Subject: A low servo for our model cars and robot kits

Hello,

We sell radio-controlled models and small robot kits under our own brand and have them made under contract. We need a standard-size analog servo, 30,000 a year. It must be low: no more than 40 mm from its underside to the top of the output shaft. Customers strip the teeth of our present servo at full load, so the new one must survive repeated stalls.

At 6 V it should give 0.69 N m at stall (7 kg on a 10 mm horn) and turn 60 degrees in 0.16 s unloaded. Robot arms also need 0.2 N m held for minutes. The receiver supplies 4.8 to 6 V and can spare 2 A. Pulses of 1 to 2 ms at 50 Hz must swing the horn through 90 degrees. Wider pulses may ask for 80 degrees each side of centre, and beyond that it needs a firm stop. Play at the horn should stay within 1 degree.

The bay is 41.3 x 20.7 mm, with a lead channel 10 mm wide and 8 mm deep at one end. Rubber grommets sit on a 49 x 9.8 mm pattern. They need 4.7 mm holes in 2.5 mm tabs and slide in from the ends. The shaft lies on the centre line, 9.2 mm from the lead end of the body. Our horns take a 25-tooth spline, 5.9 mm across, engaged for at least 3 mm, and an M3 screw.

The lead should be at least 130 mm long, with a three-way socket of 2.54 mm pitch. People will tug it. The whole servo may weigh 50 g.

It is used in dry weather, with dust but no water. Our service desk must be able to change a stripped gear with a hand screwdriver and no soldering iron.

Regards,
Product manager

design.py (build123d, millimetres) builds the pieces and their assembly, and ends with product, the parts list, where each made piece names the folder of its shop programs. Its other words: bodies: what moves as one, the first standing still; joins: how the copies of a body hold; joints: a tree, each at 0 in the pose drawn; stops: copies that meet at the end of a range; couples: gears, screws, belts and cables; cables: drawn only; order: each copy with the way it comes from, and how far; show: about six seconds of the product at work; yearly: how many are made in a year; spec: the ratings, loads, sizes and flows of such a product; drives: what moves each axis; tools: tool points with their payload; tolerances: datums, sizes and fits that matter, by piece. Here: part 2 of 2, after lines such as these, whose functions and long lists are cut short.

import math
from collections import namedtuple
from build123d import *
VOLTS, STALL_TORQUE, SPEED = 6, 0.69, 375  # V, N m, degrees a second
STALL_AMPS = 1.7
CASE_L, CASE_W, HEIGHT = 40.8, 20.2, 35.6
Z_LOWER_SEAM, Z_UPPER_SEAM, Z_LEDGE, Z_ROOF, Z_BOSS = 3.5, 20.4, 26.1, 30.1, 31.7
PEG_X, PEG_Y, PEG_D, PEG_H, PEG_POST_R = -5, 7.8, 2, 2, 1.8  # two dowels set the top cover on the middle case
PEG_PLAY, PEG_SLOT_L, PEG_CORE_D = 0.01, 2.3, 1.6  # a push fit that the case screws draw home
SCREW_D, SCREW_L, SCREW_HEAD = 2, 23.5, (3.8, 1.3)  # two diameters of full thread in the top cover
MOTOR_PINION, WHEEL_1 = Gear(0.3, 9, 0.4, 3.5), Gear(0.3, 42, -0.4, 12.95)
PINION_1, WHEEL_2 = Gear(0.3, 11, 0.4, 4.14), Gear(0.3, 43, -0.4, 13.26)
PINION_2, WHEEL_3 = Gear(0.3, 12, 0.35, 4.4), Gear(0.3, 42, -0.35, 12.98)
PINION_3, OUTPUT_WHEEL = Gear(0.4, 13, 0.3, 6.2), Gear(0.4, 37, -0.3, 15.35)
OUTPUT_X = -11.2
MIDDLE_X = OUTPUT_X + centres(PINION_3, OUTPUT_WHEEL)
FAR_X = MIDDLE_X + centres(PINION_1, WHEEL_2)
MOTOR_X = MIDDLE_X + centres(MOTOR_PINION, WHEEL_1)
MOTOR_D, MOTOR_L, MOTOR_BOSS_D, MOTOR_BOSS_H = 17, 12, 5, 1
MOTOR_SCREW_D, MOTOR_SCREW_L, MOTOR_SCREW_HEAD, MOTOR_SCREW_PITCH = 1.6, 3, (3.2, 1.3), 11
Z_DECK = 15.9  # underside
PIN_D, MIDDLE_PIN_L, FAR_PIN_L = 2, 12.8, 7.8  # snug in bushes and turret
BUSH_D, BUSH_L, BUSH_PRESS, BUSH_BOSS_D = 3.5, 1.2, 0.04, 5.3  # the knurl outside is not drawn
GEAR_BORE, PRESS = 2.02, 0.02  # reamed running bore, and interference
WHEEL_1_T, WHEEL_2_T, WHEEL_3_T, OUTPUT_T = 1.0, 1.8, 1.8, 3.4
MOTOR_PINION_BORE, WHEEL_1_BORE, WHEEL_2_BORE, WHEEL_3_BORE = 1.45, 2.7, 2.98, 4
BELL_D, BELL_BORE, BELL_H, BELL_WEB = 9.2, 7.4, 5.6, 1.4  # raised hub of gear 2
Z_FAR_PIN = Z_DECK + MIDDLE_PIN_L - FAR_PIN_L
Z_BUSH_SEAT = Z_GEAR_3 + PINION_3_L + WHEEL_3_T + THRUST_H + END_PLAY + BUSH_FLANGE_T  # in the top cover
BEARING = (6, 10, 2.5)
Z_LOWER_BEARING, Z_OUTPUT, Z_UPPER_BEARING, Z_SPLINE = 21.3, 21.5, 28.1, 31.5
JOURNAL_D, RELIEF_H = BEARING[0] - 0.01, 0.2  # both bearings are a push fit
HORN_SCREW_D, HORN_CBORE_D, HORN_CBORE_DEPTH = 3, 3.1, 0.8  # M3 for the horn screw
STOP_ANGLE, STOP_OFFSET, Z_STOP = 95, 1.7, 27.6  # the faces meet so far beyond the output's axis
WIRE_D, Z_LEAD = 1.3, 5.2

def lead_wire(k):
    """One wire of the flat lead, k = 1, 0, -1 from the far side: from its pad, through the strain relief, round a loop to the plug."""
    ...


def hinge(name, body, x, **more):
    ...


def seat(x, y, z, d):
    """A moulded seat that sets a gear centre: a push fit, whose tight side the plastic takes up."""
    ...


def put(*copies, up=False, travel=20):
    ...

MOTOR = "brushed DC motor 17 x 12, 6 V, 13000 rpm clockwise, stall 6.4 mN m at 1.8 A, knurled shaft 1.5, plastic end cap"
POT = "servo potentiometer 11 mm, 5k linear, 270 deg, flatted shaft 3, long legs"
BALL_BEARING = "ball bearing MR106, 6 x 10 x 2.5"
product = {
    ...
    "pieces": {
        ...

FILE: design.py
        "Pinion 2": {"folder": "pinion_2", "material": "case-hardening steel 16MnCr5", "finish": "steel"},
        "Pinion 3": {"folder": "pinion_3", "material": "case-hardening steel 16MnCr5", "finish": "steel"},
        "Motor pinion": {"folder": "motor_pinion", "material": "brass C360", "finish": "brass"},
        "Pin bush": {"folder": "pin_bush", "material": "brass C360", "finish": "brass"},
        "Control board": {"folder": "control_board", "material": "FR4", "finish": "green"},
        "Motor can": {"bought": MOTOR, "material": "steel", "finish": "zinc steel", "grams": 9,
                      "threads": [{"male": False, "d": MOTOR_SCREW_D, "pitch": 0.35, "from": [0, side * MOTOR_SCREW_PITCH / 2, 0],
                                   "to": [0, side * MOTOR_SCREW_PITCH / 2, -2.2]} for side in (-1, 1)]},
        "Motor rotor": {"bought": MOTOR, "material": "steel", "finish": "steel", "grams": 4.5},
        "Potentiometer body": {"bought": POT, "material": "PBT", "finish": "dark grey plastic", "grams": 0.9},
        "Potentiometer shaft": {"bought": POT, "material": "brass", "finish": "brass", "grams": 0.6},
        "Upper bearing inner": {"bought": BALL_BEARING, "material": "bearing steel", "finish": "steel", "grams": 0.2},
        "Upper bearing outer": {"bought": BALL_BEARING, "material": "bearing steel", "finish": "steel", "grams": 0.4},
        "Lower bearing inner": {"bought": BALL_BEARING, "material": "bearing steel", "finish": "steel", "grams": 0.2},
        "Lower bearing outer": {"bought": BALL_BEARING, "material": "bearing steel", "finish": "steel", "grams": 0.4},
        "Middle pin": {"bought": "hardened needle roller 2 x 12.8", "material": "hardened steel", "finish": "steel"},
        "Far pin": {"bought": "hardened needle roller 2 x 7.8", "material": "hardened steel", "finish": "steel"},
        # Servo case screws are ordered to the length of the case
        "Case screw": {"bought": "thread-forming screw for plastics 2 x 23.5, low pan head, cross recess",
                       "material": "steel", "finish": "blackened steel",
                       "threads": [{"male": True, "d": SCREW_D, "pitch": -0.6, "from": [0, 0, 0], "to": [0, 0, -SCREW_L]}]},
        "Motor screw": {"bought": "ISO7045 M1.6x3"},  # set with thread lock
        "Potentiometer screw": {"bought": "TAPPING 1.7x5"},
        "Plug": {"bought": "servo power and signal plug, 3-way socket, 2.54 mm pitch, 6 V 3 A",
                 "material": "PBT", "finish": "black plastic", "grams": 0.6},
    },
    "bodies": {
        "case": ["Middle case-1"],
        "output": ["Output gear-1", "Drive insert-1", "Upper bearing inner-1", "Lower bearing outer-1", "Potentiometer shaft-1"],
        "gear 3": ["Pinion 3-1", "Wheel 3-1"],
        "gear 2": ["Pinion 2-1", "Wheel 2-1"],
        "gear 1": ["Pinion 1-1", "Wheel 1-1"],
        "rotor": ["Motor rotor-1", "Motor pinion-1"],
    },
    "joins": [
        *[[f"Pinion {k}-1", f"Wheel {k}-1", "press"] for k in (1, 2, 3)],
        ["Motor pinion-1", "Motor rotor-1", "press"],
        ["Drive insert-1", "Output gear-1", "press"],
        ["Potentiometer shaft-1", "Drive insert-1", "press"],
        ["Pin bush-1", "Middle case-1", "press"],
        ["Pin bush-2", "Top cover-1", "press"],
        ["Pin bush-3", "Top cover-1", "press"],
        ["Control board-1", "Motor can-1", "solder"],
        ["Control board-1", "Potentiometer body-1", "solder"],
    ],
    "joints": [
        # The range is from stop to stop; pulses of 1 to 2 ms ask for 45 degrees each way, the widest for 80
        hinge("output", "output", OUTPUT_X, range=[-STOP_ANGLE, STOP_ANGLE]),
        hinge("gear 3", "gear 3", MIDDLE_X),
        hinge("gear 2", "gear 2", FAR_X),
        hinge("gear 1", "gear 1", MIDDLE_X),
        hinge("rotor", "rotor", MOTOR_X),
    ],
    "stops": [{"joint": "output", "at": side * STOP_ANGLE, "between": ["Output gear-1", "Top cover-1"]} for side in (-1, 1)],
    "couples": [
        {"follows": "gear 3", "drive": "output", "ratio": -OUTPUT_WHEEL.teeth / PINION_3.teeth, "between": ["Pinion 3-1", "Output gear-1"]},
        {"follows": "gear 2", "drive": "gear 3", "ratio": -WHEEL_3.teeth / PINION_2.teeth, "between": ["Pinion 2-1", "Wheel 3-1"]},
        {"follows": "gear 1", "drive": "gear 2", "ratio": -WHEEL_2.teeth / PINION_1.teeth, "between": ["Pinion 1-1", "Wheel 2-1"]},
        {"follows": "rotor", "drive": "gear 1", "ratio": -WHEEL_1.teeth / MOTOR_PINION.teeth, "between": ["Motor pinion-1", "Wheel 1-1"]},
    ],
    "drives": [{"joint": "output", "by": ["Motor can-1", "Motor rotor-1"],
                "rated": round(STALL_TORQUE / 3, 2), "peak": STALL_TORQUE, "speed": SPEED, "brake": False}],
    # It carries no weight of its own; its true load is 7 kg on a 10 mm horn, which stands under "loads"
    "tools": [{"on": "Output gear-1", "at": [OUTPUT_X, 0, HEIGHT], "payload_kg": 0}],
    # Supply: 4.8 to 6 V from the receiver, 1.7 A at stall, by the red (+) and brown (-) wires to J1 on the board.
    # Command: 1 to 2 ms pulses at 50 Hz, by the orange wire to J1 and the pulse comparison U1 to U3.
    # Reference: 3.3 V, 2 mA from U4, also for the potentiometer RV1, whose three legs are soldered into the board.
    # Motor: MOSFET bridge Q4 to Q7 (12 A), its current limited to 1.85 A, its two tabs soldered into the board. No brake, fuse or stop button.
    # The three wires are one flat lead
    "cables": [{"d": WIRE_D, "finish": colour, "through": lead_wire(k)}
               for k, colour in ((1, "#4a2c1a plastic"), (0, "#e0102e plastic"), (-1, "#ffa93a plastic"))],
    "order": [
        {"put": ["Middle case-1"]},
        put("Pin bush-1"),
        put("Potentiometer body-1", "Potentiometer shaft-1", up=True, travel=25),
        put("Potentiometer screw-1", up=True),
        {"group": "motor", "steps": [{"put": ["Motor can-1", "Motor rotor-1"]}, put("Motor pinion-1", travel=4)]},
        put("@motor", up=True),  # turned until the pip drops into its hole
        put("Motor screw-1", "Motor screw-2"),
        # Relief and plug are on the lead and the lead is soldered to the board, so the three go in together
        put("Strain relief-1", up=True, travel=8),
        put("Control board-1", up=True, travel=6),  # held on its seats while tabs and legs are soldered from below
        {"put": ["Plug-1"], "from": [1, 0, 0], "travel": 10},
        put("Middle pin-1", "Far pin-1"),  # pushed in by hand; the top cover shuts them in
        {"group": "gear 1", "steps": [{"put": ["Wheel 1-1"]}, put("Pinion 1-1", travel=4)]},
        put("@gear 1"),
        {"group": "gear 2", "steps": [{"put": ["Wheel 2-1"]}, put("Pinion 2-1", travel=4)]},
        put("@gear 2"),
        put("Lower bearing inner-1", "Lower bearing outer-1"),
        {"group": "output gear", "steps": [{"put": ["Output gear-1"]}, put("Drive insert-1", up=True, travel=6)]},
        put("@output gear"),  # with the potentiometer centred by a 1.5 ms pulse
        {"group": "gear 3", "steps": [{"put": ["Wheel 3-1"]}, put("Pinion 3-1", up=True, travel=4)]},
        put("@gear 3"),  # teeth and pins are greased
        put("Upper bearing inner-1", "Upper bearing outer-1"),
        {"group": "top cover", "steps": [{"put": ["Top cover-1"]}, put("Pin bush-2", "Pin bush-3", up=True, travel=12)]},
        put("@top cover"),
        put("Bottom cover-1", up=True, travel=8),
        put(*[f"Case screw-{k}" for k in (1, 2, 3, 4)], up=True, travel=28),
    ],
    "show": [
        {"move": {"output": 45}, "seconds": 0.8},
        {"move": {"output": -45}, "seconds": 1.2},
        {"move": {"output": 80}, "seconds": 1.4},
        {"move": {"output": -80}, "seconds": 1.7},
        {"move": {"output": 0}, "seconds": 0.9},
    ],
    # The gear centres: the mouldings' seats are corrected in the steel, and each bore is reamed in the holding that turns its outside
    "tolerances": {
        "Middle case": {"datums": [[10, 9.5, Z_UPPER_SEAM - Z_LOWER_SEAM], [PEG_X + (PEG_D - PEG_PLAY) / 2, -PEG_Y, Z_UPPER_SEAM + 1 - Z_LOWER_SEAM]],
                        "features": [seat(x, y, z - Z_LOWER_SEAM, d) for x, y, z, d in (
                            (OUTPUT_X, 0, Z_LOWER_BEARING + 1, JOURNAL_D), (MIDDLE_X, 0, Z_DECK + 0.7, BUSH_D),
                            (FAR_X, 0, Z_FAR_PIN + 1, PIN_D), (MOTOR_X, 0, Z_DECK + 0.7, MOTOR_BOSS_D + 0.03),
                            *[(PEG_X, y, Z_UPPER_SEAM + 1, PEG_D - PEG_PLAY) for y in (-PEG_Y, PEG_Y)])]},
        "Top cover": {"datums": [[10, 9.5, 0], [PEG_X, -PEG_Y, 1]],
                      "features": [seat(x, y, z - Z_UPPER_SEAM, d) for x, y, z, d in (
                          (OUTPUT_X, 0, Z_UPPER_BEARING + 1, BEARING[1]), (MIDDLE_X, 0, Z_BUSH_SEAT + 0.7, BUSH_D),
                          (FAR_X, 0, Z_BUSH_SEAT + 0.7, BUSH_D), (PEG_X, -PEG_Y, Z_UPPER_SEAM + 1, PEG_D))]},
        "Output gear": {"features": [{"at": [0, 0, 1], "d": BEARING[1], "size": "H6", "position": 0.02},
                                     {"at": [0, 0, Z_UPPER_BEARING + 1 - Z_OUTPUT], "d": JOURNAL_D, "size": "js6"}]},
        "Pin bush": {"features": [{"at": [0, 0, -0.5], "d": PIN_D, "size": "H7", "position": 0.02}]},
        **{f"Pinion {k}": {"features": [{"at": [0, 0, -0.5], "d": GEAR_BORE, "size": [0, 0.02], "position": 0.02},
                                        {"at": [0, 0, -0.5], "d": round(bore + PRESS, 2), "size": "js6"}]}
           for k, bore in enumerate((WHEEL_1_BORE, WHEEL_2_BORE, WHEEL_3_BORE), 1)},
        **{f"Wheel {k}": {"features": [{"at": [0, 0, top - 0.6], "d": bore, "size": "JS7"}]}
           for k, (bore, top) in enumerate(((WHEEL_1_BORE, WHEEL_1_T), (WHEEL_2_BORE, BELL_H), (WHEEL_3_BORE, WHEEL_3_T)), 1)},
        "Motor pinion": {"features": [{"at": [0, 0, 0.8], "d": MOTOR_PINION_BORE, "size": "H9"}]},
    },
    "spec": {
        "grams": 45, "size": [None, None, HEIGHT], "volts": VOLTS, "watts": VOLTS * STALL_AMPS,  # at stall
        "mates": [["Output gear-1", f"M{HORN_SCREW_D}"]],
        # The stall torque, and the pull that it gives on a 10 mm horn
        "loads": [{"joint": "output", "newton_metres": STALL_TORQUE},
                  {"on": "Output gear-1", "newtons": 69, "way": [0, 1, 0], "at": [OUTPUT_X, 0, HEIGHT - 1]}],
    },
}
